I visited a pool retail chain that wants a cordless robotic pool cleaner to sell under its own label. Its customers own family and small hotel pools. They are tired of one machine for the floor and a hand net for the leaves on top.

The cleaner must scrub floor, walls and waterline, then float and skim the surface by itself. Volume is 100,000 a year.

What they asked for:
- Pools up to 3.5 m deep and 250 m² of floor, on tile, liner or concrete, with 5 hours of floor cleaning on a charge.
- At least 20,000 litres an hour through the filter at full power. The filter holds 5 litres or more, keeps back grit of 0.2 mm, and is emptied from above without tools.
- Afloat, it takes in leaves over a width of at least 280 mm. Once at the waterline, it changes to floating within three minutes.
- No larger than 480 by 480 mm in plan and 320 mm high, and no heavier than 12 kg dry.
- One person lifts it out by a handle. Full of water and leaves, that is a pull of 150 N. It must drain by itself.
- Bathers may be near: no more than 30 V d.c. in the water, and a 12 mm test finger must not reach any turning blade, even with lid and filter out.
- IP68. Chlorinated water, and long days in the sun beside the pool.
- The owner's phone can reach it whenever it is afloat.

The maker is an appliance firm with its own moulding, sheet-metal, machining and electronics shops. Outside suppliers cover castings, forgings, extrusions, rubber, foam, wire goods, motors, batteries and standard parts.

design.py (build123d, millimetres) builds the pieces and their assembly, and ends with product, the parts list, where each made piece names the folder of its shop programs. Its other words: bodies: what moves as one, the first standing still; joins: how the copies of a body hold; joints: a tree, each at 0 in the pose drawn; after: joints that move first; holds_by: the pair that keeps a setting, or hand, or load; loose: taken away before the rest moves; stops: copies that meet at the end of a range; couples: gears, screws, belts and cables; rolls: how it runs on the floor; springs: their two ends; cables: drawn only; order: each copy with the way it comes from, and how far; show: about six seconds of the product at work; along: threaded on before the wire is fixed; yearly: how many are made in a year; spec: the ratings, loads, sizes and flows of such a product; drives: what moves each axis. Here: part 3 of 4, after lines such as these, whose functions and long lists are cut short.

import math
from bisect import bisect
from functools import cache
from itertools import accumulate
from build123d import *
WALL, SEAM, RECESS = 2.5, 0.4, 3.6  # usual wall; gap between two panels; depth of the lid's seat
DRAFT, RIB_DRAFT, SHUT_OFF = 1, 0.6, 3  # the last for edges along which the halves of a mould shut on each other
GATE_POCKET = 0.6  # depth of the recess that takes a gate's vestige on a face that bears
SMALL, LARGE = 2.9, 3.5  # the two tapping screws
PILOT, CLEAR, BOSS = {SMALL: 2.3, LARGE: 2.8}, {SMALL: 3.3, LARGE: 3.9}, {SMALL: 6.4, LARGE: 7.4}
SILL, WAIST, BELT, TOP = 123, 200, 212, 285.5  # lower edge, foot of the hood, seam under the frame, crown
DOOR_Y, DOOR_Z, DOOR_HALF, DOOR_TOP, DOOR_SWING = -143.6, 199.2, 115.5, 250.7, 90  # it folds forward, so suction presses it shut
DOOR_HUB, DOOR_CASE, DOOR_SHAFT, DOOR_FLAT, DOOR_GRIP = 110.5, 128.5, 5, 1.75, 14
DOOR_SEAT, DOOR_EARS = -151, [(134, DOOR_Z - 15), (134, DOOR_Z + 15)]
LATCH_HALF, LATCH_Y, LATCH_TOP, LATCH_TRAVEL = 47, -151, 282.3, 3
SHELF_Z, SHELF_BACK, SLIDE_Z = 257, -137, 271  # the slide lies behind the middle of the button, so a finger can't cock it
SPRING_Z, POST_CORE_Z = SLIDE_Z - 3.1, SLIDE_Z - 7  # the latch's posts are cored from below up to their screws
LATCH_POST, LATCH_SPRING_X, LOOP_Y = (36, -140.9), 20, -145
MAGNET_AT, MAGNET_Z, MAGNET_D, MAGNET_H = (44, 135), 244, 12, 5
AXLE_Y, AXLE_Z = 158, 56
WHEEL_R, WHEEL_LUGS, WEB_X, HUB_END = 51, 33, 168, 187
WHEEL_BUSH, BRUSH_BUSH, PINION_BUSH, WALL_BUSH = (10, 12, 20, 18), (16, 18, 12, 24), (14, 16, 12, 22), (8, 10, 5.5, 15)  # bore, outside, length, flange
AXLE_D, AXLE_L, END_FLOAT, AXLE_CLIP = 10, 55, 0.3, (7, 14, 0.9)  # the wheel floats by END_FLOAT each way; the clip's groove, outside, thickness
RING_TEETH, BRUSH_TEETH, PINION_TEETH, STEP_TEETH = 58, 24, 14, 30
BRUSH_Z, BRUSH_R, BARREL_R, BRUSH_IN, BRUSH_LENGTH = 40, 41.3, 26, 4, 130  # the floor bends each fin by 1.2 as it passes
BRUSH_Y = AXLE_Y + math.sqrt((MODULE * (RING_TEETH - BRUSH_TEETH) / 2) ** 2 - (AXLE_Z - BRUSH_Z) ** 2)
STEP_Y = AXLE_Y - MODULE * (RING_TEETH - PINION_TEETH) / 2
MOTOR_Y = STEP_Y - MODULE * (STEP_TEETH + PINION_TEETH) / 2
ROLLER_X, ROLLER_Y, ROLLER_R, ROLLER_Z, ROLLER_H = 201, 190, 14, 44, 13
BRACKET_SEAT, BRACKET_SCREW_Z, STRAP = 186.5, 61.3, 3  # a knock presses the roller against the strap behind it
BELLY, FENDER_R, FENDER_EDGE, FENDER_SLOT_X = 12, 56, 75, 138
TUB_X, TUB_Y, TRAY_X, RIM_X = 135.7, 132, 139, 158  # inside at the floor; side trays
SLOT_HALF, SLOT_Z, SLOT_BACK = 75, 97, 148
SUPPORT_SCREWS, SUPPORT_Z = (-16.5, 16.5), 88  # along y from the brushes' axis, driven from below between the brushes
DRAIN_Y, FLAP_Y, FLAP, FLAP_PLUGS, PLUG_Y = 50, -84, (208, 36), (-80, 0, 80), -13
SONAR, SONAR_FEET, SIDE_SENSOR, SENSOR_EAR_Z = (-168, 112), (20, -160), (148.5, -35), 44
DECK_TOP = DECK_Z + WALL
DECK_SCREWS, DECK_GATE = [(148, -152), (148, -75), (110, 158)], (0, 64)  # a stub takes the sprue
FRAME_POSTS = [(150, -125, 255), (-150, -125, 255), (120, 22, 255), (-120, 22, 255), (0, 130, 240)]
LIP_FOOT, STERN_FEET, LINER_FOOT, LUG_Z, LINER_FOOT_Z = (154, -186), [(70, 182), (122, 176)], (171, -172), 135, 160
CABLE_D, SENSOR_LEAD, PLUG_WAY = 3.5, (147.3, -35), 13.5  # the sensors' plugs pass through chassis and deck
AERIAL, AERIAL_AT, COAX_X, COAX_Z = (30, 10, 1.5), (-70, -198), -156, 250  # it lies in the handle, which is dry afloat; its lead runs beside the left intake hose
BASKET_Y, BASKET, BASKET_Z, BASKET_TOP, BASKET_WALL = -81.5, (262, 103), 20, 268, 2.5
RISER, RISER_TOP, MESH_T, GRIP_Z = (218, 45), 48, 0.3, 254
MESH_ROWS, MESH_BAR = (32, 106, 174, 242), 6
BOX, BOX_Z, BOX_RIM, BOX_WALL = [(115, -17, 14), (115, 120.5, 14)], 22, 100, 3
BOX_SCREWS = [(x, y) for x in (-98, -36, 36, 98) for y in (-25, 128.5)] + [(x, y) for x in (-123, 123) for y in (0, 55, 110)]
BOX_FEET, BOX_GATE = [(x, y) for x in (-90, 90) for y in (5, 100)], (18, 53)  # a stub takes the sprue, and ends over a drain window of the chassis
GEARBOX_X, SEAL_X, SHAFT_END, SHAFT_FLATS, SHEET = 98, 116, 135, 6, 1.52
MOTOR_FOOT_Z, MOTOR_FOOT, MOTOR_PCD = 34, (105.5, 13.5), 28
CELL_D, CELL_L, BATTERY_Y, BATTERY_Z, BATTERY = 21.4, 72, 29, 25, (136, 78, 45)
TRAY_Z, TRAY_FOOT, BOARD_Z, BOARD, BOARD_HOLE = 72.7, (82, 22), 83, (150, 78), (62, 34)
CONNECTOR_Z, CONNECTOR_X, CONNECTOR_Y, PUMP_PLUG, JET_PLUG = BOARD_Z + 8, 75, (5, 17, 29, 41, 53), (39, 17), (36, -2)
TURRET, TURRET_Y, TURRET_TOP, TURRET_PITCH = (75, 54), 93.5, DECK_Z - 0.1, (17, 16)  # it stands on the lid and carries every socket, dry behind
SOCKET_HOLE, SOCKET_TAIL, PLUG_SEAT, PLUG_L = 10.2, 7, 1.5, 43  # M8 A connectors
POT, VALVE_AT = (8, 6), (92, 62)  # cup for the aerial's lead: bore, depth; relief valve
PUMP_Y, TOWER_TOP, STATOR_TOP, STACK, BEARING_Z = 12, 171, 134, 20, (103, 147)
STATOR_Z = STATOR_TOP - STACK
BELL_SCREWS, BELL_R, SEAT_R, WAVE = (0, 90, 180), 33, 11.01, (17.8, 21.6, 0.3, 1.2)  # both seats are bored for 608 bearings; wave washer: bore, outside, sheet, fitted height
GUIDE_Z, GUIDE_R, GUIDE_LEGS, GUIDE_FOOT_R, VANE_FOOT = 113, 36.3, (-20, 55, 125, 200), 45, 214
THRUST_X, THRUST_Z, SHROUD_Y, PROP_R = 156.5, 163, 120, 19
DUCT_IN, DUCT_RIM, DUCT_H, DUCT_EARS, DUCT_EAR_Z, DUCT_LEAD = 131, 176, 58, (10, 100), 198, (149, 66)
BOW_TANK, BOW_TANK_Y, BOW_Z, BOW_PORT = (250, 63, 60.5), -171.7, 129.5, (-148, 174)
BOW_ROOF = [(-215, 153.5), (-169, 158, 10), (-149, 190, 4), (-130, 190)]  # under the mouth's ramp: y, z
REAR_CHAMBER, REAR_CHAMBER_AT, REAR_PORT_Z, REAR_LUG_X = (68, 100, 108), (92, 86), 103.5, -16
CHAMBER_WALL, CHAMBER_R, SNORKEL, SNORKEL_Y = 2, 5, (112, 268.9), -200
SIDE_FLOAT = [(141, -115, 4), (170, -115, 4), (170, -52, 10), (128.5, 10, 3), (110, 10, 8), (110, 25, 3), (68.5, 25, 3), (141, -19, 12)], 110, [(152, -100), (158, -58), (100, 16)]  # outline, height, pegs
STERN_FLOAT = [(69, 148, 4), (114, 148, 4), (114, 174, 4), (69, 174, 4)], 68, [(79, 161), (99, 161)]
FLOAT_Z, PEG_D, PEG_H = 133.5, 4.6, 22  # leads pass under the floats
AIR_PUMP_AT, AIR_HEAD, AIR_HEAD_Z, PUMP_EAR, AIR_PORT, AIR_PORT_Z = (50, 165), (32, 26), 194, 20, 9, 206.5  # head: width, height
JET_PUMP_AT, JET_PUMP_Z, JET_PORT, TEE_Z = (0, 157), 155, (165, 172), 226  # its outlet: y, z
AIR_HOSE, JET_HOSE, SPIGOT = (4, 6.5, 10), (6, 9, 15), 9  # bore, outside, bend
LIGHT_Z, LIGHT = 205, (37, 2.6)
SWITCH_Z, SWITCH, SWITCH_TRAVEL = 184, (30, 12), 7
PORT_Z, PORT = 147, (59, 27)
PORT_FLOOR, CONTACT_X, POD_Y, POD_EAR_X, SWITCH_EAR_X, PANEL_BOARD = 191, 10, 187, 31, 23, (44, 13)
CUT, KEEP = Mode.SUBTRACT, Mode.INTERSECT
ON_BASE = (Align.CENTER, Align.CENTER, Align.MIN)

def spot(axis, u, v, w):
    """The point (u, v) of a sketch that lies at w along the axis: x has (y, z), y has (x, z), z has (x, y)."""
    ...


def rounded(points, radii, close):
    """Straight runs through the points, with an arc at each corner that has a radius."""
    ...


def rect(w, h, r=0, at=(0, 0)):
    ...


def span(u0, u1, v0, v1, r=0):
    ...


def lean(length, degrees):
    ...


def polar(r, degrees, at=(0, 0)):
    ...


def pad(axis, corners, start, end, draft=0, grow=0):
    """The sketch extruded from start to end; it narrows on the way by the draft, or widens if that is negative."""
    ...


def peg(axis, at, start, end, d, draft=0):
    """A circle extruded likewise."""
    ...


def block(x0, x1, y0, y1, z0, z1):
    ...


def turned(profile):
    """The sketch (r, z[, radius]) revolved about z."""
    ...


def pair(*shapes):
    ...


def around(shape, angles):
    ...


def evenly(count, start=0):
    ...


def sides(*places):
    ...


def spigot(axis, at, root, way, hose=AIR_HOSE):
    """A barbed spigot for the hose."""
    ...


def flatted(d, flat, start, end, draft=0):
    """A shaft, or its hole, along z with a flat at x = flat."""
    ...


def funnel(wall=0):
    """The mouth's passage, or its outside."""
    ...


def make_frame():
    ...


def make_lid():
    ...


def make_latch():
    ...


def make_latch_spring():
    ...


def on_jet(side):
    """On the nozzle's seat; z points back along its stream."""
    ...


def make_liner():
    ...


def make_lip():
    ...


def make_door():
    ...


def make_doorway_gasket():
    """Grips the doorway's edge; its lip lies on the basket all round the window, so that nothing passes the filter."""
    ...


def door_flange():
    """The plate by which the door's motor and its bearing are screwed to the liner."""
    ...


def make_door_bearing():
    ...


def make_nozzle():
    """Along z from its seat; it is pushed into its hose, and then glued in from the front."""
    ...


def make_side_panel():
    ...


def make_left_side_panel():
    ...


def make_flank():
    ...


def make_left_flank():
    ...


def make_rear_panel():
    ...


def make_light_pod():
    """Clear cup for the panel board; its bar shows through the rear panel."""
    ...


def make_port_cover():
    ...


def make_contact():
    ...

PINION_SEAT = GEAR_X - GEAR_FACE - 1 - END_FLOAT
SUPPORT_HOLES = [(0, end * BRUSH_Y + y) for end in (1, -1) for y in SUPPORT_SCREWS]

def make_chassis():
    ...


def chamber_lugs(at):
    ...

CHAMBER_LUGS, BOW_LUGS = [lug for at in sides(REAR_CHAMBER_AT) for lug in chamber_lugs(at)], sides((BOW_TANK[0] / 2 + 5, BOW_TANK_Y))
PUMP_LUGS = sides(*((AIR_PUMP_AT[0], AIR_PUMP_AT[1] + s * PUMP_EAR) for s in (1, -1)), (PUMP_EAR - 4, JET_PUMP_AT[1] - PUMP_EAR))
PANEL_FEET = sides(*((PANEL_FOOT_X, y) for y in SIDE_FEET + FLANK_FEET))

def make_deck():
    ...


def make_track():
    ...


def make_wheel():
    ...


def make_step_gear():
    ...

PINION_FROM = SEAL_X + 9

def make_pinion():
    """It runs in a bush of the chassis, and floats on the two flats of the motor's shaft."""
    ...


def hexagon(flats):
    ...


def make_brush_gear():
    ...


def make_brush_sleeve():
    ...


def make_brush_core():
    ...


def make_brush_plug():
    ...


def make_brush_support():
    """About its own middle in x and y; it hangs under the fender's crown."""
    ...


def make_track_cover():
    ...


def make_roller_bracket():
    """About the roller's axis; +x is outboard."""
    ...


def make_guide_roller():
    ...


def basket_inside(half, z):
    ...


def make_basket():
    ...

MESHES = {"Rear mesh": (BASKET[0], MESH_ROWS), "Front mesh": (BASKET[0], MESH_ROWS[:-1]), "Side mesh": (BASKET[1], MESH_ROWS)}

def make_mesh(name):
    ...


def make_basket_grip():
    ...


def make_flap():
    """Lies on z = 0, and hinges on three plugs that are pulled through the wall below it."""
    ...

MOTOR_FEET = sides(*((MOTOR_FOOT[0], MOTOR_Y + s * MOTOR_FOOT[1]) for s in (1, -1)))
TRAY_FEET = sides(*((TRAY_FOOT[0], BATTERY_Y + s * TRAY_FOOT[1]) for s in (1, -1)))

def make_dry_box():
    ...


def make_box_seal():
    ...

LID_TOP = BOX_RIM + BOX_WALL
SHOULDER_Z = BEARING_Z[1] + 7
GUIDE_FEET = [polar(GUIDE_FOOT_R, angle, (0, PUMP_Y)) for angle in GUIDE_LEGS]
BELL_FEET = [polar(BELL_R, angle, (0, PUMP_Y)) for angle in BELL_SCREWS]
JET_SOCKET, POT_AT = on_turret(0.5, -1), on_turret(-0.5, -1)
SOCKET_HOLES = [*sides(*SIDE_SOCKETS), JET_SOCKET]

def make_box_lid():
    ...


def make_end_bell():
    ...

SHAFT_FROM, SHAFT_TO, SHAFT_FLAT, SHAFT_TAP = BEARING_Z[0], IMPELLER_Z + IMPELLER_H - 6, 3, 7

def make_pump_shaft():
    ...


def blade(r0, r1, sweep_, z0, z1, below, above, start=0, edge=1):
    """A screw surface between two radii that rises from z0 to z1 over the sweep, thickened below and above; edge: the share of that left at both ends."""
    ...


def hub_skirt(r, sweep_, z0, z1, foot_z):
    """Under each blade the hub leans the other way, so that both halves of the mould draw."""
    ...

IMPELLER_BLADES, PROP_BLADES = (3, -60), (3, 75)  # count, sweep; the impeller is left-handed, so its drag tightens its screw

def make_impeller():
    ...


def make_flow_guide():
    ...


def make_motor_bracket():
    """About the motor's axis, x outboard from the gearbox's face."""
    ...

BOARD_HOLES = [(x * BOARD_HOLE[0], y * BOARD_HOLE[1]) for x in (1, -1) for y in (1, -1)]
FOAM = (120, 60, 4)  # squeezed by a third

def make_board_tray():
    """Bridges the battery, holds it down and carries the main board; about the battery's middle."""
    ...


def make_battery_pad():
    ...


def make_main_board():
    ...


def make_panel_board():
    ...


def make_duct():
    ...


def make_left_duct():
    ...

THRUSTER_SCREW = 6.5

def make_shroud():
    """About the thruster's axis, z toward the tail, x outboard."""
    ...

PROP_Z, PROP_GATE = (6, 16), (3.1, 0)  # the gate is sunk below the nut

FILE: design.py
def make_propeller():
    with BuildPart() as propeller:
        (count, turn), low, high = PROP_BLADES, PROP_Z[0] + 1.2, PROP_Z[1] - 1.2
        add(peg("z", (0, 0), *PROP_Z, 9.6, RIB_DRAFT))
        add(around(blade(4, PROP_R, turn, low, high, 0.9, 0.9) + hub_skirt(4.8, turn, low, high, PROP_Z[0]), evenly(count)))
        add([flatted(4.04, 1.52, *PROP_Z[::-1], -0.55), pad("z", rect(2 * PROP_GATE[0], 3, 0, PROP_GATE), PROP_Z[1] - GATE_POCKET, PROP_Z[1], -30)], mode=CUT)
    return propeller.part


def bell_shape(size, inset=0):
    return pad("z", rect(*size[:2], CHAMBER_R), -inset, size[2] - inset, RIB_DRAFT, -inset)


REAR_END = REAR_CHAMBER[1] / 2 - lean(REAR_PORT_Z, RIB_DRAFT)


def make_rear_chamber():
    """Air goes in under the roof; the water leaves by the vent in the floor."""
    size, port = REAR_CHAMBER, (0, REAR_PORT_Z)
    with BuildPart() as chamber:
        add([bell_shape(size), pad("z", rect(8, size[1] + 19, 3, (REAR_LUG_X, 0)), 0, WALL), spigot("y", port, REAR_END, 1)])
        add([bell_shape(size, CHAMBER_WALL), peg("y", port, REAR_END - 4, REAR_END + 12, 2.4), *(peg("z", at, 0, 3, CLEAR[SMALL]) for at in chamber_lugs((0, 0)))], mode=CUT)
    return chamber.part


BOW_CHAMBER, BOW_CHAMBER_X = ((BOW_TANK[0] + CHAMBER_WALL) / 2, *BOW_TANK[1:]), (BOW_TANK[0] - CHAMBER_WALL) / 4


def bow_shape(inset=0, size=BOW_TANK, x=0):
    return (Pos(x, BOW_TANK_Y, BOW_Z) * bell_shape(size, inset)) & pad("x", [*BOW_ROOF, (-130, 100), (-215, 100)], -130, 130, 0, -inset)


BOW_END = BOW_TANK[0] / 2 - lean(BOW_PORT[1] - BOW_Z, RIB_DRAFT)


def make_bow_tank():
    """The two front chambers, side by side in one moulding."""
    with BuildPart() as tank:
        add([bow_shape(), pad("z", rect(BOW_TANK[0] + 19, 8, 3, (0, BOW_TANK_Y)), BOW_Z, BOW_Z + WALL), *pair(spigot("x", BOW_PORT, BOW_END, 1))])
        add(pair(bow_shape(CHAMBER_WALL, BOW_CHAMBER, BOW_CHAMBER_X), peg("x", BOW_PORT, BOW_END - 4, BOW_END + 12, 2.4)), mode=CUT)
        add([peg("z", at, BOW_Z, BOW_Z + 3, CLEAR[SMALL]) for at in BOW_LUGS], mode=CUT)
    return tank.part


def make_chamber_floor(size):
    with BuildPart() as floor:  # welded in
        add(pad("z", rect(*size[:2], CHAMBER_R), 0, 6, RIB_DRAFT, -CHAMBER_WALL - 0.03) - pad("z", rect(*size[:2], CHAMBER_R), CHAMBER_WALL, 7, -RIB_DRAFT, -2 * CHAMBER_WALL))
        add(peg("z", (0, size[1] / 2 - 8), 0, 3, 6), mode=CUT)  # vent at the tail end, which is lowest on a wall
    return floor.part


def make_float(corners, height, pegs):
    """Closed-cell foam, alike above and below its middle: turned over, it serves on the left."""
    with BuildPart() as foam:
        add(pad("z", corners, 0, height / 2, RIB_DRAFT))
        add([peg("z", at, height / 2, height / 2 - PEG_H - 1, PEG_D, RIB_DRAFT) for at in pegs], mode=CUT)
        mirror(about=Plane.XY)
    return foam.part


def make_hose(size, points, side=1):
    """Silicone tube, cut to length and bent through the points."""
    bore, d, bend = size
    path = rounded([Vector(side * x, y, z) for x, y, z in points], [0, *[bend] * (len(points) - 2), 0], False)
    with BuildPart() as hose:
        with BuildSketch(Plane(path @ 0, z_dir=path % 0)):
            Circle(d / 2)
            Circle(bore / 2, mode=CUT)
        sweep(path=path)
    return hose.part


def behind_jet(distance):
    return tuple((on_jet(1) * Pos(0, 0, distance)).position)


# Each air pump draws at the handle, and has a channel of its own for the bow chamber and for the rear chamber of its side, so no air passes between chambers
PORT_X, LANE_X, STERN_PORT = AIR_PUMP_AT[0] + AIR_HEAD[0] / 2 + 1, 175, (REAR_CHAMBER_AT[0], REAR_CHAMBER_AT[1] + REAR_END + 1, LUG_Z + REAR_PORT_Z)
AIR_IN, TO_BOW, TO_STERN = (AIR_PUMP_AT[1], AIR_PORT_Z + AIR_PORT), (AIR_PUMP_AT[1] + AIR_PORT, AIR_PORT_Z), (AIR_PUMP_AT[1] - AIR_PORT, AIR_PORT_Z)
HOSES = {  # of the right-hand side
    "jet": (JET_HOSE, [(5.5, JET_PORT[0], TEE_Z), (150, JET_PORT[0], TEE_Z), (LANE_X, -45, 219), (LANE_X, -115, 219), (170, -150, 219), behind_jet(24), behind_jet(WALL + 1)]),
    "intake": (AIR_HOSE, [(PORT_X, *AIR_IN), (133, *AIR_IN), (140, 100, 232), (161, -20, 249), (161, -135, 250), (SNORKEL[0], -178, SNORKEL[1]), (SNORKEL[0], SNORKEL_Y, SNORKEL[1])]),
    "bow": (AIR_HOSE, [(PORT_X, *TO_BOW), (142, *TO_BOW), (LANE_X, -45, AIR_PORT_Z), (LANE_X, -124, AIR_PORT_Z), (LANE_X, -124, BOW_PORT[1]), (155, *BOW_PORT), (BOW_END + 1, *BOW_PORT)]),
    "stern": (AIR_HOSE, [(PORT_X, *TO_STERN), (STERN_PORT[0], *TO_STERN), (STERN_PORT[0], TO_STERN[0], STERN_PORT[2]), STERN_PORT]),
}
FEED_HOSE = JET_HOSE, [(0, JET_PORT[0], JET_PORT[1] + 1), (0, JET_PORT[0], TEE_Z - 5.5)]



HEADS = {2.5: (5, 2.1), SMALL: (5.5, 2.4), 3: (5.6, 2.4), LARGE: (6.6, 2.9)}  # pan heads: diameter, height
WASHER_T, CLIP_X = 0.8, HUB_END + 1 + END_FLOAT

def make_screw(d, length):
    head, height = HEADS[d]
    tip, point = (0.1 * d, 0.8 * d) if d in PILOT else (0.38 * d, 0.12 * d)
    with BuildPart() as screw:
        add(turned([(0, -length), (tip, -length), (d / 2, point - length), (d / 2, 0), (head / 2, 0), (head / 2, 0.5 * height), (0.3 * head, height), (0, height)]))
        add(around(pad("y", [(-0.27 * head, height), (0, 0.2 * height), (0.27 * head, height)], -0.35, 0.35), (0, 90)), mode=CUT)
    return screw.part


def make_ring(bore, d, length):
    """A washer or a bearing's ring; without a bore, a magnet or a dowel."""
    with BuildPart() as ring:
        Cylinder(d / 2, length, align=ON_BASE)
        if bore:
            Hole(bore / 2, length)
        else:
            chamfer(ring.edges().filter_by(GeomType.CIRCLE), 0.2)
    return ring.part


def make_wave_washer():
    bore, d, sheet, height = WAVE
    middle = (height - sheet) / 2
    rims = [Edge.make_spline([(*polar(r, angle), middle + (middle + 0.2) * math.cos(math.radians(3 * angle))) for angle in evenly(36)], periodic=True) for r in (bore / 2, d / 2)]
    with BuildPart() as washer:  # 2.06 high when free; drawn 0.2 into the faces that it presses
        extrude(Face.make_surface_from_curves(*rims), amount=sheet, dir=(0, 0, 1))
    return washer.part


def make_nut():
    with BuildPart() as nut:
        add([pad("z", hexagon(5.5), 0, 2.4), peg("z", (0, 0), 2.4, 4, 5.2, 14)])
        Hole(1.5, 4)
    return nut.part


def make_axle():
    r, end, (groove, _, width) = AXLE_D / 2, TRAY_X + AXLE_L, AXLE_CLIP
    with BuildPart() as axle:  # DIN 1469 grooved pin with a neck
        add(turned([(0, TRAY_X), (r - 0.5, TRAY_X), (r, TRAY_X + 1), (r, CLIP_X), (groove / 2, CLIP_X), (groove / 2, CLIP_X + width + 0.05), (r, CLIP_X + width + 0.05), (r, end - 1), (r - 1, end), (0, end)]))
    return axle.part


def make_axle_clip():
    groove, d, thickness = AXLE_CLIP
    with BuildPart() as clip:  # DIN 6799
        Cylinder(d / 2, thickness, align=ON_BASE)
        Hole(groove / 2, thickness)
        add(pad("z", [(0, -2.9), (2.4, -2.9), (8, -4.5), (8, 4.5), (2.4, 2.9), (0, 2.9)], 0, thickness), mode=CUT)
        add([peg("z", polar(3.2, angle), 0, thickness, 4) for angle in (120, 240)], mode=CUT)
    return clip.part


def make_bush(bore, d, length, flange):
    with BuildPart() as bush:
        add(turned([(bore / 2 + 0.04, 1 - length), (d / 2 - 0.4, 1 - length), (d / 2 + 0.02, 1.8 - length), (d / 2 + 0.02, 0), (flange / 2, 0), (flange / 2, 1), (bore / 2 + 0.04, 1)]))
    return bush.part


def make_shaft_seal():
    with BuildPart() as seal:  # 8 x 22 x 7 with its rubber's oversize, the lip as it sits, the open side up
        add(turned([(10.5, 0), (11.1, 0.7), (11.1, 6.3), (10.5, 7), (9.1, 7), (9, 2), (6.1, 2), (5.8, 3), (6.5, 5.6), (6.1, 6.6), (5.6, 6.6), (4, 5), (5.4, 2), (5.5, 0)]))
    return seal.part


def make_stator():
    with BuildPart() as stator:
        add(turned([(17.5, 0), (25, 0), (25, STACK), (17.5, STACK)]))
        add([turned(span(18.8, 23.4, z, z + 4.5, 1.2)) for z in (-4, STACK - 0.5)])  # end windings
        add(around(block(16, 18.7, -0.6, 0.6, 0, STACK), evenly(18)), mode=CUT)
    return stator.part


def make_rotor():
    with BuildPart() as rotor:
        add(turned([(5, -1), (16.9, -1), (16.9, STACK + 1), (5, STACK + 1)]))
        add(around(block(14.8, 17, -0.25, 0.25, -1, STACK + 1), evenly(20)), mode=CUT)  # between the magnets
    return rotor.part


FACE_HOLES = [polar(MOTOR_PCD / 2, angle) for angle in evenly(4, 45)]
TRACK_MOTOR_L = 77


def make_track_motor():
    with BuildPart() as motor:
        add(turned([(0, -TRACK_MOTOR_L), (17, -TRACK_MOTOR_L, 1), (17, -69), (17.9, -69), (17.9, -28), (18, -28), (18, 0), (11, 0), (11, 2.5), (4.03, 2.5), (4.03, -10), (0, -10)]))
        add([peg("z", at, 0, -7, 3) for at in FACE_HOLES], mode=CUT)
    return motor.part


def make_track_motor_shaft():
    end = SHAFT_END - GEARBOX_X
    with BuildPart() as shaft:
        add(turned([(0, -9.9), (4, -9.9), (4, end - 1.5), (3.4, end), (0, end)]))
        add(pair(block(SHAFT_FLATS / 2, 5, -5, 5, PINION_FROM - GEARBOX_X - 0.5, end)), mode=CUT)
    return shaft.part


THRUSTER_L = 36


def make_thruster_motor():
    with BuildPart() as motor:
        add(turned([(0, -THRUSTER_L), (10, -THRUSTER_L, 7), (10, 0), (2.53, 0), (2.53, -8), (0, -8)]))
        add([peg("z", at, 0, -4, 2.5) for at in sides((THRUSTER_SCREW, 0))], mode=CUT)
    return motor.part


def make_thruster_shaft():
    with BuildPart() as shaft:
        add([peg("z", (0, 0), -7.9, PROP_Z[0], 5), flatted(4, 1.5, PROP_Z[0], PROP_Z[1] - 0.5), peg("z", (0, 0), PROP_Z[1] - 0.5, PROP_Z[1] + 5, 3)])
    return shaft.part


DOOR_MOTOR = (142, 182, 20)  # its can: from x, to x, diameter


def make_door_motor():
    with BuildPart() as motor:
        add([door_flange(), block(DOOR_CASE, DOOR_MOTOR[0], DOOR_SEAT + 1, DOOR_Y + 4.2, DOOR_Z - 8, DOOR_Z + 8), peg("x", (DOOR_Y, DOOR_Z), *DOOR_MOTOR)])
        add(peg("x", (DOOR_Y, DOOR_Z), DOOR_CASE, DOOR_CASE + 8, DOOR_SHAFT + 0.06), mode=CUT)
    return motor.part


def make_door_motor_shaft():
    with BuildPart() as shaft:
        add([peg("z", (0, 0), 0.5, DOOR_CASE - DOOR_HUB + 7.9, DOOR_SHAFT), flatted(DOOR_SHAFT, DOOR_FLAT, 0.5, -DOOR_GRIP)])
    return shaft.part


def make_air_pump():
    """About its axis; it stands on its motor, with the ports toward +x."""
    width, height = AIR_HEAD
    top, ports = AIR_HEAD_Z + height, [(y - AIR_PUMP_AT[1], z) for y, z in (AIR_IN, TO_BOW, TO_STERN)]
    with BuildPart() as pump:
        add([pad("z", rect(10, 2 * PUMP_EAR + 9, 3), LUG_Z, LUG_Z + WALL), peg("z", (0, 0), LUG_Z + 1, AIR_HEAD_Z, 26)])
        add([pad("z", [(-width / 2, -width / 2, 12), (width / 2, -width / 2, 3), (width / 2, width / 2, 3), (-width / 2, width / 2, 12)], AIR_HEAD_Z, top), *(spigot("x", at, width / 2, 1) for at in ports)])
        add([peg("z", (0, 0), top, top - 14, 24), peg("z", (0, 0), top - 13, top - 23, 4.06), *(peg("z", (0, s * PUMP_EAR), LUG_Z, LUG_Z + 3, CLEAR[SMALL]) for s in (1, -1))], mode=CUT)
        add([peg("x", at, width / 2 - 3, width / 2 + SPIGOT, 2.4) for at in ports], mode=CUT)
    return pump.part


def make_air_pump_rotor():
    top = AIR_HEAD_Z + AIR_HEAD[1]
    with BuildPart() as rotor:
        add([peg("z", (0, 0), top - 0.5, top - 2, 22), peg("z", (0, 0), top - 2, top - 22.9, 4), *(peg("z", polar(7, angle), top - 2, top - 13.7, 8) for angle in evenly(3))])
    return rotor.part


def make_jet_pump():
    """Motor, volute and strainer in a row; the outlet points up."""
    axis, port = (JET_PUMP_AT[1], JET_PUMP_Z), (0, JET_PORT[0])
    with BuildPart() as pump:
        add([peg("x", axis, -31, -6, 30), peg("x", axis, -6, 6, 34), peg("x", axis, 6, 27, 22), peg("z", port, JET_PUMP_Z, JET_PORT[1], 10), spigot("z", port, JET_PORT[1], 1, JET_HOSE)])
        add([pad("z", span(-PUMP_EAR - 0.5, PUMP_EAR + 0.5, JET_PUMP_AT[1] - PUMP_EAR + 1.5, JET_PORT[0], 3), LUG_Z, LUG_Z + WALL), block(-20, 5, JET_PUMP_AT[1] - 4, JET_PUMP_AT[1] + 4, LUG_Z + 1, JET_PUMP_Z)])
        add([peg("z", at, LUG_Z, LUG_Z + WALL, 9) for at in PUMP_LUGS[-2:]])
        add([peg("x", axis, x, x + 1, 23) - peg("x", axis, x, x + 1, 19) for x in range(9, 25, 2)], mode=CUT)
        add([peg("z", port, JET_PORT[1] - 5, JET_PORT[1] + SPIGOT, 4.2), *(peg("z", at, LUG_Z, LUG_Z + 3, CLEAR[SMALL]) for at in PUMP_LUGS[-2:])], mode=CUT)
    return pump.part


def make_battery():
    length, width, height = BATTERY
    with BuildPart() as pack:  # twelve cells and their protection board in a sleeve
        add(pad("y", rect(length, height, CELL_D / 2, (0, height / 2)), -width / 2, width / 2))
        add([peg("y", (k * (CELL_D + 0.6), z), -CELL_L / 2, CELL_L / 2, 7) for k in range(-2, 3) for z in (-2, height + 2)], mode=CUT)
    return pack.part


def make_front_sonar():
    y, z = SONAR
    with BuildPart() as sonar:
        add([pad("y", rect(30, 18, 5, (0, z)), y, y + 17), *pair(peg("y", (7.5, z), y - 2, y, 12)), pad("z", rect(2 * SONAR_FEET[0] + 9, 9, 3, (0, SONAR_FEET[1])), SLOT_Z + 8, SLOT_Z + 8 + WALL)])
        add([peg("z", at, SLOT_Z, z, CLEAR[SMALL]) for at in sides(SONAR_FEET)], mode=CUT)
    return sonar.part


def make_floor_sensor():
    with BuildPart() as sensor:
        add([peg("z", (0, 0), BELLY, 32, 14), pad("x", span(-5, 5, 28, SENSOR_EAR_Z + 6, 2), -WALL / 2, WALL / 2)])
        add([peg("x", (0, SENSOR_EAR_Z), -2, 2, CLEAR[SMALL]), peg("z", (0, 0), BELLY, BELLY + 0.6, 11)], mode=CUT)
    return sensor.part


SWITCH_FACE, SLIDER = 199.5, (18, 7.4)


def make_switch():
    with BuildPart() as switch:
        add([pad("y", rect(*SWITCH, 3, (0, SWITCH_Z)), POD_Y - 5, SWITCH_FACE), pad("y", rect(2 * SWITCH_EAR_X + 9, 9, 3, (0, SWITCH_Z)), POD_Y - WALL, POD_Y)])
        add([pad("y", rect(SLIDER[0] + SWITCH_TRAVEL, SLIDER[1] + 0.3, 1.5, (0, SWITCH_Z)), SWITCH_FACE - 4, 205), *(peg("y", at, 180, 190, CLEAR[SMALL]) for at in sides((SWITCH_EAR_X, SWITCH_Z)))], mode=CUT)
    return switch.part


def make_switch_slider():
    with BuildPart() as slider:
        add(pad("y", rect(*SLIDER, 1.5, (0, SWITCH_Z)), SWITCH_FACE - 4, SWITCH_FACE + 1))
        add([block(x - 0.5, x + 0.5, SWITCH_FACE, SWITCH_FACE + 1.6, SWITCH_Z - 2.5, SWITCH_Z + 2.5) for x in (-3, 0, 3)])
    return slider.part


def make_socket():
    """M8 A panel socket, fitted from behind; z = 0 is the wall's back."""
    with BuildPart() as socket:
        add(turned([(0, -SOCKET_TAIL), (5, -SOCKET_TAIL), (5, -2), (6.5, -2), (6.5, 0), (5, 0), (5, 7.6), (4.6, 8), (4, 8), (4, 1), (0, 1)]))
    return socket.part


def make_socket_nut():
    with BuildPart() as nut:
        add(pad("z", hexagon(12), 0, 2.5))
        Hole(5, 3)
    return nut.part


def make_plug():
    with BuildPart() as plug:
        add(turned([(0, 0), (3.6, 0), (4, 0.4), (4, 6.6), (5, 6.6), (5, 11), (6.25, 11), (6.25, PLUG_L - 10), (5.4, PLUG_L - 10), (5.4, PLUG_L), (0, PLUG_L)]))
    return plug.part


def make_relief_valve():
    """Fitted from behind."""
    with BuildPart() as valve:
        add(turned([(3.5, -2), (6.5, -2), (6.5, 0), (5, 0), (5, 8), (4.3, 8), (4.3, 11), (0, 11), (0, 7), (3.5, 7)]))
    return valve.part


def make_tee():
    with BuildPart() as tee:
        add([block(-4.5, 4.5, -4, 4, -4.5, 4), *pair(spigot("x", (0, 0), 4.5, 1, JET_HOSE)), spigot("z", (0, 0), -4.5, -1, JET_HOSE)])
        add([peg("x", (0, 0), -15, 15, 4.2), peg("z", (0, 0), 0, -15, 4.1)], mode=CUT)
    return tee.part


def make_aerial():
    with BuildPart() as aerial:
        add(pad("z", rect(*AERIAL[:2], 1), 0, AERIAL[2]))
    return aerial.part


def make_lead_potting():
    with BuildPart() as resin:
        add(peg("z", (0, 0), POT[1], 0, POT[0], DRAFT) - peg("z", (0, 0), 0, POT[1], 1.2))
    return resin.part


PANEL_BOARD_Y, POD_LEAD_X = POD_Y - 3.6, 14


def make_pod_potting():
    with BuildPart() as resin:
        add(pad("y", rect(PANEL_BOARD[0] + 1, PANEL_BOARD[1] + 1, 1.5, (0, LIGHT_Z - 1)), POD_Y - 8, PANEL_BOARD_Y, DRAFT))
        add([peg("y", at, 170, 190, CABLE_D) for at in sides((POD_LEAD_X, LIGHT_Z - 3))], mode=CUT)
    return resin.part


# ---------------------------------------------------------------- places

SIDES, CORNERS = (1, -1), [(side, end) for end in (1, -1) for side in (1, -1)]  # right, left; rear, then front
WHEEL_TURN, BRUSH_TURNS = 120, {(1, 1): 15, (-1, 1): 15, (1, -1): 135, (-1, -1): -105}
STEP_TURN = WHEEL_TURN * RING_TEETH / PINION_TEETH
MOTOR_TURN = (180 - STEP_TURN * STEP_TEETH) / PINION_TEETH


def facing(axis, at, w, way=1):
    """A place whose z points along the axis, or against it."""
    return Location(Plane(spot(axis, *at, w), spot(axis, 1, 0, 0), spot(axis, 0, 0, way)))


def on_axle(side, y, z=AXLE_Z, x=0, turn=0):
    return facing("x", (y, z), side * x, side) * Rot(0, 0, side * turn)


def on_brush(side, end):
    """Turned as it stands, to the nearest angle at which its gear meshes with the wheel's ring gear."""
    mesh = math.degrees(math.atan2(BRUSH_Z - AXLE_Z, end * (BRUSH_Y - AXLE_Y))) * (1 - RING_TEETH / BRUSH_TEETH) + end * WHEEL_TURN * RING_TEETH / BRUSH_TEETH
    return on_axle(side, end * BRUSH_Y, BRUSH_Z, 0, mesh + round((BRUSH_TURNS[side, end] - mesh) * BRUSH_TEETH / 360) * 360 / BRUSH_TEETH)


def outboard(side, x, y, z=0):
    return Pos(side * x, y, z) * Rot(0, 0, 90 - 90 * side)


def on_thruster(side, z=0):
    return facing("y", (side * THRUST_X, THRUST_Z), SHROUD_Y + z) * Rot(0, 0, 90 - 90 * side)


def on_basket_wall(angle, width):
    return Pos(0, BASKET_Y) * Rot(0, 0, angle) * Pos(0, basket_inside(width / 2, MESH_ROWS[0]) - 0.01, MESH_ROWS[0]) * Rot(90 - 0.55, 0, 0)


def on_mouth_roof(at):
    point, normal = max(funnel(WALL).find_intersection_points(Axis((*at, 0), (0, 0, 1))), key=lambda hit: hit[0].Z)
    return Location(Plane(point, (1, 0, 0), normal))


def upright(places, z, way=1):
    return [facing("z", at, z, way) for at in places]


ON_PUMP, ON_AERIAL = Pos(0, PUMP_Y), on_mouth_roof(AERIAL_AT)
AERIAL_FEED = (ON_AERIAL * Pos(-AERIAL[0] / 2, 0, AERIAL[2] / 2)).position
SOCKETS, VALVE = upright(SOCKET_HOLES, TURRET_TOP - BOX_WALL), Pos(*VALVE_AT, BOX_RIM)
ROLLERS = [(side * ROLLER_X, end * ROLLER_Y) for side, end in CORNERS]
LATCH_WASHER_Z, ROLLER_WASHER_Z = SLIDE_Z + WALL + 0.3, ROLLER_Z + 2.7 - WASHER_T
SMALL_SCREWS = {
    "motors": upright(MOTOR_FEET, MOTOR_FOOT_Z + SHEET),
    "tray": upright(TRAY_FEET, MOTOR_FOOT_Z + WALL),
    "board": upright([(x, y + BATTERY_Y) for x, y in BOARD_HOLES], BOARD_Z + 1.6),
    "bell": upright(BELL_FEET, BOX_RIM - WALL, -1),
    "box": upright(BOX_SCREWS, LID_TOP),
    "guide": upright(GUIDE_FEET, GUIDE_Z + WALL),
    "supports": upright(SUPPORT_HOLES, SUPPORT_Z - WALL, -1),
    "sonar": upright(sides(SONAR_FEET), SLOT_Z + 8 + WALL),
    **{f"sensor {side}": [on_axle(side, SIDE_SENSOR[1], SENSOR_EAR_Z, SIDE_SENSOR[0] + WALL / 2)] for side in SIDES},
    **{f"brackets {side}": [facing("x", (end * ROLLER_Y, BRACKET_SCREW_Z), side * (BRACKET_SEAT - STRAP), -side) for end in SIDES] for side in SIDES},
    **{f"roller {k}": upright([at], ROLLER_WASHER_Z, -1) for k, at in enumerate(ROLLERS, 1)},
    **{f"duct {side}": [facing("x", (y, DUCT_EAR_Z), side * (DUCT_RIM - WALL), -side) for y in DUCT_EARS] for side in SIDES},
    "panels": upright(PANEL_FEET, SILL, -1),
    "pod": [facing("y", at, POD_Y - WALL, -1) for at in sides((POD_EAR_X, LIGHT_Z - 3), (SWITCH_EAR_X, SWITCH_Z))],
    "ends": upright(sides(LIP_FOOT, *STERN_FEET), LUG_Z + WALL),
    "door": [facing("y", at, DOOR_SEAT + WALL) for at in sides(*DOOR_EARS)],
    "liner": upright(sides(LINER_FOOT), LINER_FOOT_Z + WALL),
    "chambers": upright(CHAMBER_LUGS + PUMP_LUGS, LUG_Z + WALL),
    "bow": upright(BOW_LUGS, BOW_Z + WALL),
    "latch": upright(sides(LATCH_POST), LATCH_WASHER_Z + WASHER_T),
    **{f"grip {side}": [on_axle(side, BASKET_Y, GRIP_Z, basket_inside(BASKET[0] / 2, GRIP_Z) + BASKET_WALL)] for side in SIDES},
}

if __name__ == "__main__":
    track, wheel, cover, axle, flap = make_track(), make_wheel(), make_track_cover(), make_axle(), make_flap()
    step_gear, pinion, brush_gear, support = make_step_gear(), make_pinion(), make_brush_gear(), make_brush_support()
    sleeve, core, plug, roller, roller_bracket = make_brush_sleeve(), make_brush_core(), make_brush_plug(), make_guide_roller(), make_roller_bracket()
    wheel_bush, brush_bush, seal, magnet, washer = make_bush(*WHEEL_BUSH), make_bush(*BRUSH_BUSH), make_shaft_seal(), make_ring(0, MAGNET_D, MAGNET_H), make_ring(4.3, 9, WASHER_T)
    small_screw, large_screw, short_screw = make_screw(SMALL, 9.5), make_screw(LARGE, 13), make_screw(LARGE, 9.5)
    assembly = Compound(children=[
        Location() * make_chassis(),  # Chassis-1
        Location() * make_deck(),  # Deck-1
        Location() * make_frame(),  # Upper frame-1
        Location() * make_lid(),  # Lid-1
        Location() * make_latch(),  # Latch-1
        *[facing("y", at, LATCH_Y + WALL) * make_latch_spring() for at in sides((LATCH_SPRING_X, SPRING_Z))],  # Latch spring
        *[Pos(*at, MAGNET_Z + z) * magnet for z in (-MAGNET_H, 0.2) for at in sides(MAGNET_AT)],  # Magnet
        Location() * make_liner(),  # Mouth liner-1
        Location() * make_lip(),  # Front lip-1
        Location() * make_door(),  # Mouth door-1
        Location() * make_doorway_gasket(),  # Doorway gasket-1
        Location() * make_door_bearing(),  # Door bearing-1
        Location() * make_door_motor(),  # Door motor-1
        on_axle(1, DOOR_Y, DOOR_Z, DOOR_HUB, 90) * make_door_motor_shaft(),  # Door motor shaft-1
        *[on_jet(side) * make_nozzle() for side in SIDES],  # Jet nozzle
        Location() * make_side_panel(),  # Right side panel-1
        Location() * make_left_side_panel(),  # Left side panel-1
        Location() * make_flank(),  # Right flank-1
        Location() * make_left_flank(),  # Left flank-1
        Location() * make_rear_panel(),  # Rear panel-1
        Location() * make_light_pod(),  # Light pod-1
        facing("y", (0, LIGHT_Z - 1), PANEL_BOARD_Y) * make_panel_board(),  # Panel board-1
        Location() * make_pod_potting(),  # Pod potting-1
        Location() * make_switch(),  # Switch-1
        Pos(SWITCH_TRAVEL / 2, 0) * make_switch_slider(),  # Switch slider-1
        Location() * make_port_cover(),  # Port cover-1
        *[facing("y", at, PORT_FLOOR) * make_contact() for at in sides((CONTACT_X, PORT_Z))],  # Charge contact
        *[on_axle(side, 0) * track for side in SIDES],  # Track
        *[on_axle(side, end * AXLE_Y, turn=90 + (WHEEL_TURN - 90) * end) * wheel for side, end in CORNERS],  # Wheel
        *[on_axle(side, end * AXLE_Y, x=HUB_END) * wheel_bush for side, end in CORNERS],  # Wheel bush
        *[on_axle(side, end * AXLE_Y) * axle for side, end in CORNERS],  # Axle
        *[on_axle(side, end * AXLE_Y, x=CLIP_X, turn=-90) * make_axle_clip() for side, end in CORNERS],  # Axle clip
        *[on_axle(side, STEP_Y, turn=STEP_TURN) * step_gear for side in SIDES],  # Step gear
        *[on_axle(side, STEP_Y, x=TRAY_X) * make_ring(0, 10, 28) for side in SIDES],  # Gear pin
        *[on_axle(side, MOTOR_Y, turn=MOTOR_TURN) * pinion for side in SIDES],  # Pinion
        *[on_axle(side, MOTOR_Y, x=PINION_SEAT) * make_bush(*PINION_BUSH) for side in SIDES],  # Pinion bush
        *[on_brush(*corner) * brush_gear for corner in CORNERS],  # Brush gear
        *[on_axle(side, end * BRUSH_Y, BRUSH_Z, RIM_X - 0.5) * brush_bush for side, end in CORNERS],  # Brush bush
        *[on_brush(*corner) * sleeve for corner in CORNERS],  # Brush
        *[on_brush(*corner) * core for corner in CORNERS],  # Brush core
        *[on_brush(*corner) * plug for corner in CORNERS],  # Brush plug
        *[Pos(0, end * BRUSH_Y) * support for end in SIDES],  # Brush support
        *[on_axle(1, end * BRUSH_Y, BRUSH_Z, -18) * make_ring(0, 6, 36) for end in SIDES],  # Brush pin
        *[outboard(side, 0, 0, AXLE_Z) * cover for side in SIDES],  # Track cover
        *[outboard(side, ROLLER_X, end * ROLLER_Y) * roller_bracket for side, end in CORNERS],  # Roller bracket
        *[Pos(*at) * roller for at in ROLLERS],  # Guide roller
        *[Pos(*at, z) * washer for places, z in ((ROLLERS, ROLLER_WASHER_Z), (sides(LATCH_POST), LATCH_WASHER_Z)) for at in places],  # Washer
        Location() * make_basket(),  # Basket-1
        Pos(0, BASKET_Y) * make_basket_grip(),  # Basket grip-1
        on_basket_wall(0, BASKET[1]) * make_mesh("Rear mesh"),  # Rear mesh-1
        on_basket_wall(180, BASKET[1]) * make_mesh("Front mesh"),  # Front mesh-1
        *[on_basket_wall(-90 * side, BASKET[0]) * make_mesh("Side mesh") for side in SIDES],  # Side mesh
        Pos(0, FLAP_Y, RISER_TOP) * flap,  # Flap-1
        Pos(0, DRAIN_Y + 2, BELLY) * Rot(180, 0, 0) * flap,  # Flap-2
        Location() * make_dry_box(),  # Dry box-1
        Location() * make_box_seal(),  # Box seal-1
        Location() * make_box_lid(),  # Box lid-1
        Pos(*POT_AT, TURRET_TOP) * make_lead_potting(),  # Lead potting-1
        VALVE * make_relief_valve(),  # Relief valve-1
        *[on_axle(side, MOTOR_Y, x=SEAL_X - 1) * make_bush(*WALL_BUSH) for side in SIDES],  # Wall bush
        *[on_axle(side, MOTOR_Y, x=GEARBOX_X) * make_track_motor() for side in SIDES],  # Track motor
        *[on_axle(side, MOTOR_Y, x=GEARBOX_X, turn=MOTOR_TURN) * make_track_motor_shaft() for side in SIDES],  # Track motor shaft
        *[outboard(side, GEARBOX_X, MOTOR_Y, AXLE_Z) * make_motor_bracket() for side in SIDES],  # Motor bracket
        *[place * seal for place in [*(on_axle(side, MOTOR_Y, x=SEAL_X) for side in SIDES), *(Pos(0, PUMP_Y, SHOULDER_Z + WALL + z) for z in (0, 7))]],  # Shaft seal
        Pos(0, BATTERY_Y, BATTERY_Z) * make_battery(),  # Battery-1
        Pos(0, BATTERY_Y, TRAY_Z - FOAM[2]) * make_battery_pad(),  # Battery pad-1
        Pos(0, BATTERY_Y) * make_board_tray(),  # Board tray-1
        Pos(0, BATTERY_Y, BOARD_Z) * make_main_board(),  # Main board-1
        Pos(0, PUMP_Y, STATOR_Z) * make_stator(),  # Pump stator-1
        Pos(0, PUMP_Y, STATOR_Z) * make_rotor(),  # Pump rotor-1
        ON_PUMP * make_pump_shaft(),  # Pump shaft-1
        *[Pos(0, PUMP_Y, z) * make_ring(8, 12.5, 7) for z in BEARING_Z],  # Bearing inner ring
        *[Pos(0, PUMP_Y, z) * make_ring(12.6, 22, 7) for z in BEARING_Z],  # Bearing outer ring
        Pos(0, PUMP_Y, BEARING_Z[0] - WAVE[3]) * make_wave_washer(),  # Wave washer-1
        ON_PUMP * make_end_bell(),  # End bell-1
        ON_PUMP * make_impeller(),  # Impeller-1
        ON_PUMP * make_flow_guide(),  # Flow guide-1
        Location() * make_duct(),  # Right duct-1
        Location() * make_left_duct(),  # Left duct-1
        *[on_thruster(side) * make_shroud() for side in SIDES],  # Shroud
        *[on_thruster(side) * make_thruster_motor() for side in SIDES],  # Thruster motor
        *[on_thruster(side) * make_thruster_shaft() for side in SIDES],  # Thruster shaft
        *[on_thruster(side) * make_propeller() for side in SIDES],  # Propeller
        *[on_thruster(side, PROP_Z[1]) * make_nut() for side in SIDES],  # Propeller nut
        Location() * make_bow_tank(),  # Bow tank-1
        *[Pos(*at, BOW_Z) * make_chamber_floor(BOW_CHAMBER) for at in sides((BOW_CHAMBER_X, BOW_TANK_Y))],  # Bow tank floor
        *[Pos(*at, LUG_Z) * make_rear_chamber() for at in sides(REAR_CHAMBER_AT)],  # Rear chamber
        *[Pos(*at, LUG_Z) * make_chamber_floor(REAR_CHAMBER) for at in sides(REAR_CHAMBER_AT)],  # Rear chamber floor
        *[Pos(0, 0, FLOAT_Z + SIDE_FLOAT[1] / 2) * Rot(0, 90 - 90 * side, 0) * make_float(*SIDE_FLOAT) for side in SIDES],  # Side float
        *[Pos(0, 0, FLOAT_Z + STERN_FLOAT[1] / 2) * Rot(0, 90 - 90 * side, 0) * make_float(*STERN_FLOAT) for side in SIDES],  # Stern float
        *[outboard(side, *AIR_PUMP_AT) * make_air_pump() for side in SIDES],  # Air pump
        *[outboard(side, *AIR_PUMP_AT) * make_air_pump_rotor() for side in SIDES],  # Air pump rotor
        Location() * make_jet_pump(),  # Jet pump-1
        Location() * make_hose(*FEED_HOSE),  # Feed hose-1
        Location() * make_hose(*HOSES["jet"]),  # Right jet hose-1
        Location() * make_hose(*HOSES["jet"], -1),  # Left jet hose-1
        Location() * make_hose(*HOSES["intake"]),  # Right intake hose-1
        Location() * make_hose(*HOSES["intake"], -1),  # Left intake hose-1
        Location() * make_hose(*HOSES["bow"]),  # Right bow hose-1
        Location() * make_hose(*HOSES["bow"], -1),  # Left bow hose-1
        Location() * make_hose(*HOSES["stern"]),  # Right stern hose-1
        Location() * make_hose(*HOSES["stern"], -1),  # Left stern hose-1
        Pos(0, JET_PORT[0], TEE_Z) * make_tee(),  # Hose tee-1
        *[place * make_socket() for place in SOCKETS],  # Socket
        *[place * Pos(0, 0, BOX_WALL) * make_socket_nut() for place in (*SOCKETS, VALVE)],  # Socket nut
        *[place * Pos(0, 0, PLUG_SEAT) * make_plug() for place in SOCKETS],  # Plug
        ON_AERIAL * make_aerial(),  # Aerial-1
        Location() * make_front_sonar(),  # Front sonar-1
        Pos(*SIDE_SENSOR) * make_floor_sensor(),  # Floor sonar-1
        outboard(-1, *SIDE_SENSOR) * make_floor_sensor(),  # Water sensor-1
        *[place * small_screw for places in SMALL_SCREWS.values() for place in places],  # Screw
        *[place * large_screw for place in upright(sides(*DECK_SCREWS), DECK_TOP) + [Pos(x, y, z + WALL) for x, y, z in FRAME_POSTS]],  # Body screw
        *[place * short_screw for place in upright(BOX_FEET, BELLY, -1)],  # Floor screw
        *[on_axle(side, MOTOR_Y + y, AXLE_Z + z, GEARBOX_X + SHEET) * make_screw(3, 6) for side in SIDES for y, z in FACE_HOLES],  # Motor screw

        Pos(0, PUMP_Y, SHAFT_TO + WALL) * make_screw(3, 8),  # Hub screw-1
        *[on_thruster(side, WALL) * Pos(*at) * make_screw(2.5, 6) for side in SIDES for at in sides((THRUSTER_SCREW, 0))],  # Thruster screw
    ])


# ---------------------------------------------------------------- product

RIGHT, LEFT, BACK, AHEAD, UP, DOWN = [1, 0, 0], [-1, 0, 0], [0, 1, 0], [0, -1, 0], [0, 0, 1], [0, 0, -1]
HANDS = [(1, 1, "right"), (2, -1, "left")]  # number of the copy, side, name
PLACES = [(k, side, end, f"{'right' if side > 0 else 'left'} {'rear' if end > 0 else 'front'}") for k, (side, end) in enumerate(CORNERS, 1)]
BLUE, BLACK, GREY, DARK = "#566275 paint", "#0b0b0d paint", "#45474b plastic", "#222325 plastic"
GEARS, PLUG_TOP = RING_TEETH / PINION_TEETH * STEP_TEETH / PINION_TEETH, TURRET_TOP - BOX_WALL + PLUG_SEAT + PLUG_L
TRACK_MOTOR = "planetary gear motor 36 mm, 24 V, 300 rpm, 0.6 N m, with Hall encoder and a shaft 37 long with two flats"
PUMP_MOTOR = f"frameless brushless motor 50 x {STACK}, bore 10, 24 V 70 W, 0.24 N m"
THRUSTER = "sealed IP68 dc thruster motor 20 mm, 24 V 6 W, 4000 rpm"
DOOR_DRIVE = "sealed IP68 gear motor 20 mm, 24 V 2 W, 10 rpm, 0.4 N m, with reed end switches"
AIR_PUMP = "sealed IP68 dc gear motor 24 V 4 W with two-channel peristaltic pump head, 0.6 l/min"
SLIDE_SWITCH = "sealed IP68 magnetic slide switch with detents, 30 V 0.1 A"
PANEL_SOCKET = "circular connector M8 A, 4 pins, panel, rear mount, IP68, 30 V, 3 A, with leads 250 long"
HOSE_ENDS = {
    "Feed hose": ("Jet pump-1", "Hose tee-1"),
    **{f"{hand.title()} {name} hose": both for k, _, hand in HANDS for name, both in (
        ("jet", ("Hose tee-1", f"Jet nozzle-{k}")), ("intake", (f"Air pump-{k}", "Mouth liner-1")), ("bow", (f"Air pump-{k}", "Bow tank-1")), ("stern", (f"Air pump-{k}", f"Rear chamber-{k}")))},
}
HOSE_SIZES = {name: JET_HOSE if "Hose tee-1" in both else AIR_HOSE for name, both in HOSE_ENDS.items()}

DECK_LEAD_Z = DECK_TOP + 2.4
PRESSED_IN = [("Axle", 4), ("Brush bush", 4), ("Pinion bush", 2), ("Gear pin", 2)]  # into the chassis


def made(folder, material, finish, **more):
    return {"folder": folder, "material": material, "finish": finish, **more}


def bought(name, material, finish, grams=None, **more):
    return {"bought": name, "material": material, "finish": finish, **({"grams": grams} if grams else {}), **more}


def thread(male, d, pitch, at, start, end):
    return {"male": male, "d": d, "pitch": pitch, "from": [*at, start], "to": [*at, end]}


def copies(name, *numbers):
    return [f"{name}-{k}" for k in numbers]


def screws(where):
    first = sum(len(SMALL_SCREWS[name]) for name in list(SMALL_SCREWS)[: list(SMALL_SCREWS).index(where)])
    return copies("Screw", *range(first + 1, first + len(SMALL_SCREWS[where]) + 1))


def put(what, way=None, travel=None, **more):
    return {"put": [what] if isinstance(what, str) else what, **({"from": way, "travel": travel} if way else {}), **more}


def group(name, *steps):
    return {"group": name, "steps": list(steps)}


def hinge(name, at, axis, **more):
    return {"name": name, "type": "hinge", "on": "frame", "moves": name, "at": list(at), "axis": axis, **more}


def cable(points, side=1, d=CABLE_D):
    path = rounded([Vector(side * x, y, z) for x, y, z in points], [0, *[3.1 * d] * (len(points) - 2), 0], False)
    stops = [(edge @ 0, edge % 0) for edge in path.order_edges()] + [(path @ 1, path % 1)]
    return {"d": d, "finish": "black rubber", "through": [["frame", *([round(c, 2) for c in v] for v in stop)] for stop in stops]}


def twin(points, side=1, d=1.5):
    """Feed and return, side by side."""
    route = [Vector(p) for p in points]
    shifts = [Vector(1, 1, 1) * 0.38 * d for _ in route]
    for end, before in ((0, 1), (-1, -2)):
        along = (route[end] - route[before]).normalized()
        shifts[end] -= along * shifts[end].dot(along)
    return [cable([p + shift * s for p, shift in zip(route, shifts)], side, d) for s in SIDES]


def from_plug(at, rise, *points):
    return [(*at, PLUG_TOP), (*at, PLUG_TOP + rise), *points]


def over_deck(at, *points):
    """From a plug down to the deck, and forward under the rear chamber."""
    return from_plug(at, 12, (48, at[1], PLUG_TOP + 12), (48, at[1], DECK_LEAD_Z), (at[1] + 52, 55, DECK_LEAD_Z), *points)


def service_loop(at, k, *points):
    """From a socket's tail round the side of the dry box: the lid can lie beside the box with its leads plugged in."""
    z, x = CONNECTOR_Z - 3 - 2 * (k - 2), 106 - 4 * k
    return [(*at, TURRET_TOP - BOX_WALL - SOCKET_TAIL), (*at, z), (x, 108, z), (x, points[0][1], points[0][2]), *points]


def drive_side(k, side, hand):
    """Motor into the dry box."""
    out = [side, 0, 0]
    return [
        group(f"{hand} motor", put([f"Track motor-{k}", f"Track motor shaft-{k}"]), put(f"Motor bracket-{k}", out, 45), put(copies("Motor screw", *range(4 * k - 3, 4 * k + 1)), out, 12)),
        put(f"@{hand} motor", path=[[-25 * side, 0, 0], [0, 0, 85]]),
    ]


def brush_pair(k, end):
    steps = []
    for n, side in ((2 * k - 1, 1), (2 * k, -1)):
        steps += [group(f"brush {n}", put(f"Brush core-{n}"), put(f"Brush-{n}", [-side, 0, 0], 135), put(f"Brush plug-{n}", [side, 0, 0], 20))]
    return steps + [
        group(f"brushes {k}", put(f"Brush support-{k}"), put(f"Brush pin-{k}", RIGHT, 25), put(f"@brush {2 * k - 1}", RIGHT, 20), put(f"@brush {2 * k}", LEFT, 20)),
        put(f"@brushes {k}", DOWN, 100),
    ]


def track_side(k, side, hand):
    out = [side, 0, 0]
    steps = [put(f"Pinion-{k}", out, 40), put(f"Step gear-{k}", out, 20), put(copies("Brush gear", k, k + 2), out, 45)]
    for n in (k, k + 2):
        steps += [group(f"wheel {n}", put(f"Wheel-{n}"), put(f"Wheel bush-{n}", out, 35)), put(f"@wheel {n}", out, 40), put(f"Axle clip-{n}", UP, 14)]
        steps += [group(f"roller {n}", put(f"Roller bracket-{n}"), put(f"Guide roller-{n}", DOWN, 15), put(f"Washer-{n}", DOWN, 5), put(screws(f"roller {n}"), DOWN, 15))]
    return steps + [
        put(f"Track-{k}", out, 40),
        group(f"{hand} cover", put(f"Track cover-{k}"), put(f"@roller {k}", out, 20), put(f"@roller {k + 2}", out, 20), put(screws(f"brackets {side}"), [-side, 0, 0], 15)),
        put(f"@{hand} cover", out, 70),
    ]


def flank_side(k, side, hand):
    out = [side, 0, 0]
    return [
        group(f"{hand} thruster", put([f"Thruster motor-{k}", f"Thruster shaft-{k}"]), put(f"Shroud-{k}", BACK, 25), put(copies("Thruster screw", 2 * k - 1, 2 * k), BACK, 25), put(f"Propeller-{k}", BACK, 20), put(f"Propeller nut-{k}", BACK, 8)),
        group(f"{hand} flank", put(f"{hand.title()} duct-1"), put(f"@{hand} thruster", out, 50), put(f"{hand.title()} flank-1", out, 30), put(screws(f"duct {side}"), [-side, 0, 0], 15)),
    ]


product = {
    "name": "Cordless tracked pool robot with surface skimming",
    "yearly": 100000,
    "pieces": {
        "Chassis": made("chassis", "ASA", GREY),
        "Deck": made("deck", "ABS", DARK),
        "Upper frame": made("frame", "PC-ABS", BLUE),
        "Lid": made("lid", "PC-ABS", BLACK),
        "Latch": made("latch", "acetal (POM)", "#0b0b0d plastic"),
        "Latch spring": made("latch_spring", "stainless steel 304", "stainless steel"),
        "Mouth liner": made("liner", "ASA", GREY),
        "Front lip": made("lip", "PC-ABS", BLUE),
        "Mouth door": made("door", "ASA", "#5a5c60 plastic"),
        "Doorway gasket": made("doorway_gasket", "silicone", "black rubber"),
        "Door bearing": made("door_bearing", "acetal (POM)", DARK),
        "Jet nozzle": made("nozzle", "ASA", DARK),
        "Right side panel": made("right_side_panel", "PC-ABS", BLUE),
        "Left side panel": made("left_side_panel", "PC-ABS", BLUE),
        "Right flank": made("right_flank", "ASA", GREY),
        "Left flank": made("left_flank", "ASA", GREY),
        "Rear panel": made("rear_panel", "ASA", GREY),
        "Light pod": made("light_pod", "PC", "clear"),
        "Panel board": made("panel_board", "FR4", "green"),
        "Port cover": made("port_cover", "TPE", GREY),
        "Charge contact": made("contact", "titanium grade 2", "titanium"),
        "Track": made("track", "TPU", "#2a2b2e plastic"),
        "Wheel": made("wheel", "acetal (POM)", DARK),
        "Step gear": made("step_gear", "acetal (POM)", "white plastic"),
        "Pinion": made("pinion", "acetal (POM)", "white plastic"),
        "Brush gear": made("brush_gear", "acetal (POM)", "white plastic"),
        "Brush": made("brush_sleeve", "TPE", "#2a2b2e plastic"),
        "Brush core": made("brush_core", "ABS", DARK),
        "Brush plug": made("brush_plug", "ABS", DARK),
        "Brush support": made("brush_support", "acetal (POM)", GREY),
        "Track cover": made("track_cover", "ASA", GREY),
        "Roller bracket": made("roller_bracket", "acetal (POM)", DARK),
        "Guide roller": made("guide_roller", "acetal (POM)", DARK),
        "Basket": made("basket", "PP", GREY),
        "Basket grip": made("basket_grip", "PP", GREY),
        **{name: made(name.lower().replace(" ", "_"), "fabric", "white") for name in MESHES},
        "Flap": made("flap", "silicone", "light grey rubber"),
        "Dry box": made("dry_box", "PBT-GF30", DARK),
        "Box seal": made("box_seal", "rubber NBR", "black rubber"),
        "Box lid": made("box_lid", "PBT-GF30", DARK),
        "Motor bracket": made("motor_bracket", "galvanised steel DX51D", "zinc steel"),
        "Battery pad": made("battery_pad", "foam", "black foam"),
        "Board tray": made("board_tray", "ABS", DARK),
        "Main board": made("main_board", "FR4", "green"),
        "Pump shaft": made("pump_shaft", "stainless steel 316", "stainless steel", threads=[thread(False, 3, 0.5, (0, 0), SHAFT_TO, SHAFT_TO - SHAFT_TAP)]),
        "End bell": made("end_bell", "PBT-GF30", DARK),
        "Impeller": made("impeller", "PP-GF30", DARK),
        "Flow guide": made("flow_guide", "PP-GF30", DARK),
        "Right duct": made("right_duct", "ABS", DARK),
        "Left duct": made("left_duct", "ABS", DARK),
        "Shroud": made("shroud", "PP-GF30", DARK),
        "Propeller": made("propeller", "PP-GF30", DARK),
        **{name: made(name.lower().replace(" ", "_"), "HDPE", DARK) for name in ("Bow tank", "Bow tank floor", "Rear chamber", "Rear chamber floor")},
        "Side float": made("side_float", "foam", "black foam"),  # rigid closed-cell EPP
        "Stern float": made("stern_float", "foam", "black foam"),
        **{name: bought(f"silicone tube {bore} x {d}", "silicone", "white rubber", tube=d) for name, (bore, d, _) in HOSE_SIZES.items()},
        "Jet pump": bought("potted IP68 brushless centrifugal pump with strainer, 24 V 8 W, 3.5 m head, 8 l/min", "PBT-GF30", "black plastic", 75),
        "Relief valve": bought("pressure relief valve for battery housings, M10 x 0.75, rear mount, IP68, opens at 0.5 bar, with test port", "stainless steel 316", "stainless steel", 4, threads=[thread(True, 10, 0.75, (0, 0), 0, 8)]),
        "Hose tee": bought("barbed tee for 6 mm hose", "PP", "white plastic", 1),
        "Socket": bought(PANEL_SOCKET, "stainless steel 316", "stainless steel", 5.8, threads=[thread(True, 10, 0.75, (0, 0), 0, 8), thread(False, 8, 1, (0, 0), 1, 8)]),
        "Socket nut": bought("thin nut M10 x 0.75, 12 across flats", "stainless steel 316", "stainless steel", 1, threads=[thread(False, 10, 0.75, (0, 0), 0, 2.5)]),
        "Plug": bought("circular cable plug M8 A, 4 pins, straight, IP68, 30 V, 3 A", "PBT-GF30", "black plastic", 6, threads=[thread(True, 8, 1, (0, 0), 0, 6.5)]),  # its ring turns
        "Aerial": bought("potted self-adhesive 2.4 GHz aerial with coaxial lead", "epoxy", "black plastic", 1),
        "Track motor": bought(TRACK_MOTOR, "steel", "steel", 340, threads=[thread(False, 3, 0.5, at, 0, -7) for at in FACE_HOLES]),
        "Track motor shaft": bought(TRACK_MOTOR, "stainless steel 316", "stainless steel", 17),
        "Pump stator": bought(PUMP_MOTOR, "laminated silicon steel and copper", "copper", 154),
        "Pump rotor": bought(PUMP_MOTOR, "steel with neodymium magnets", "nickel", 128),
        "Thruster motor": bought(THRUSTER, "stainless steel 316", "black plastic", 45, threads=[thread(False, 2.5, 0.45, at, 0, -4) for at in sides((THRUSTER_SCREW, 0))]),
        "Thruster shaft": bought(THRUSTER, "stainless steel 316", "stainless steel", 3, threads=[thread(True, 3, 0.5, (0, 0), PROP_Z[1] - 0.5, PROP_Z[1] + 5)]),
        "Door motor": bought(DOOR_DRIVE, "PBT-GF30", "black plastic", 55),
        "Door motor shaft": bought(DOOR_DRIVE, "stainless steel 316", "stainless steel", 2),
        "Air pump": bought(AIR_PUMP, "PBT-GF30", "black plastic", 130),
        "Air pump rotor": bought(AIR_PUMP, "acetal (POM)", "white plastic", 3),
        "Battery": bought("lithium-ion battery of twelve 21700 cells, 6S2P, 21.6 V 10 Ah, with protection board and thermistor", "cells in PVC sleeve", "blue plastic", 1050),
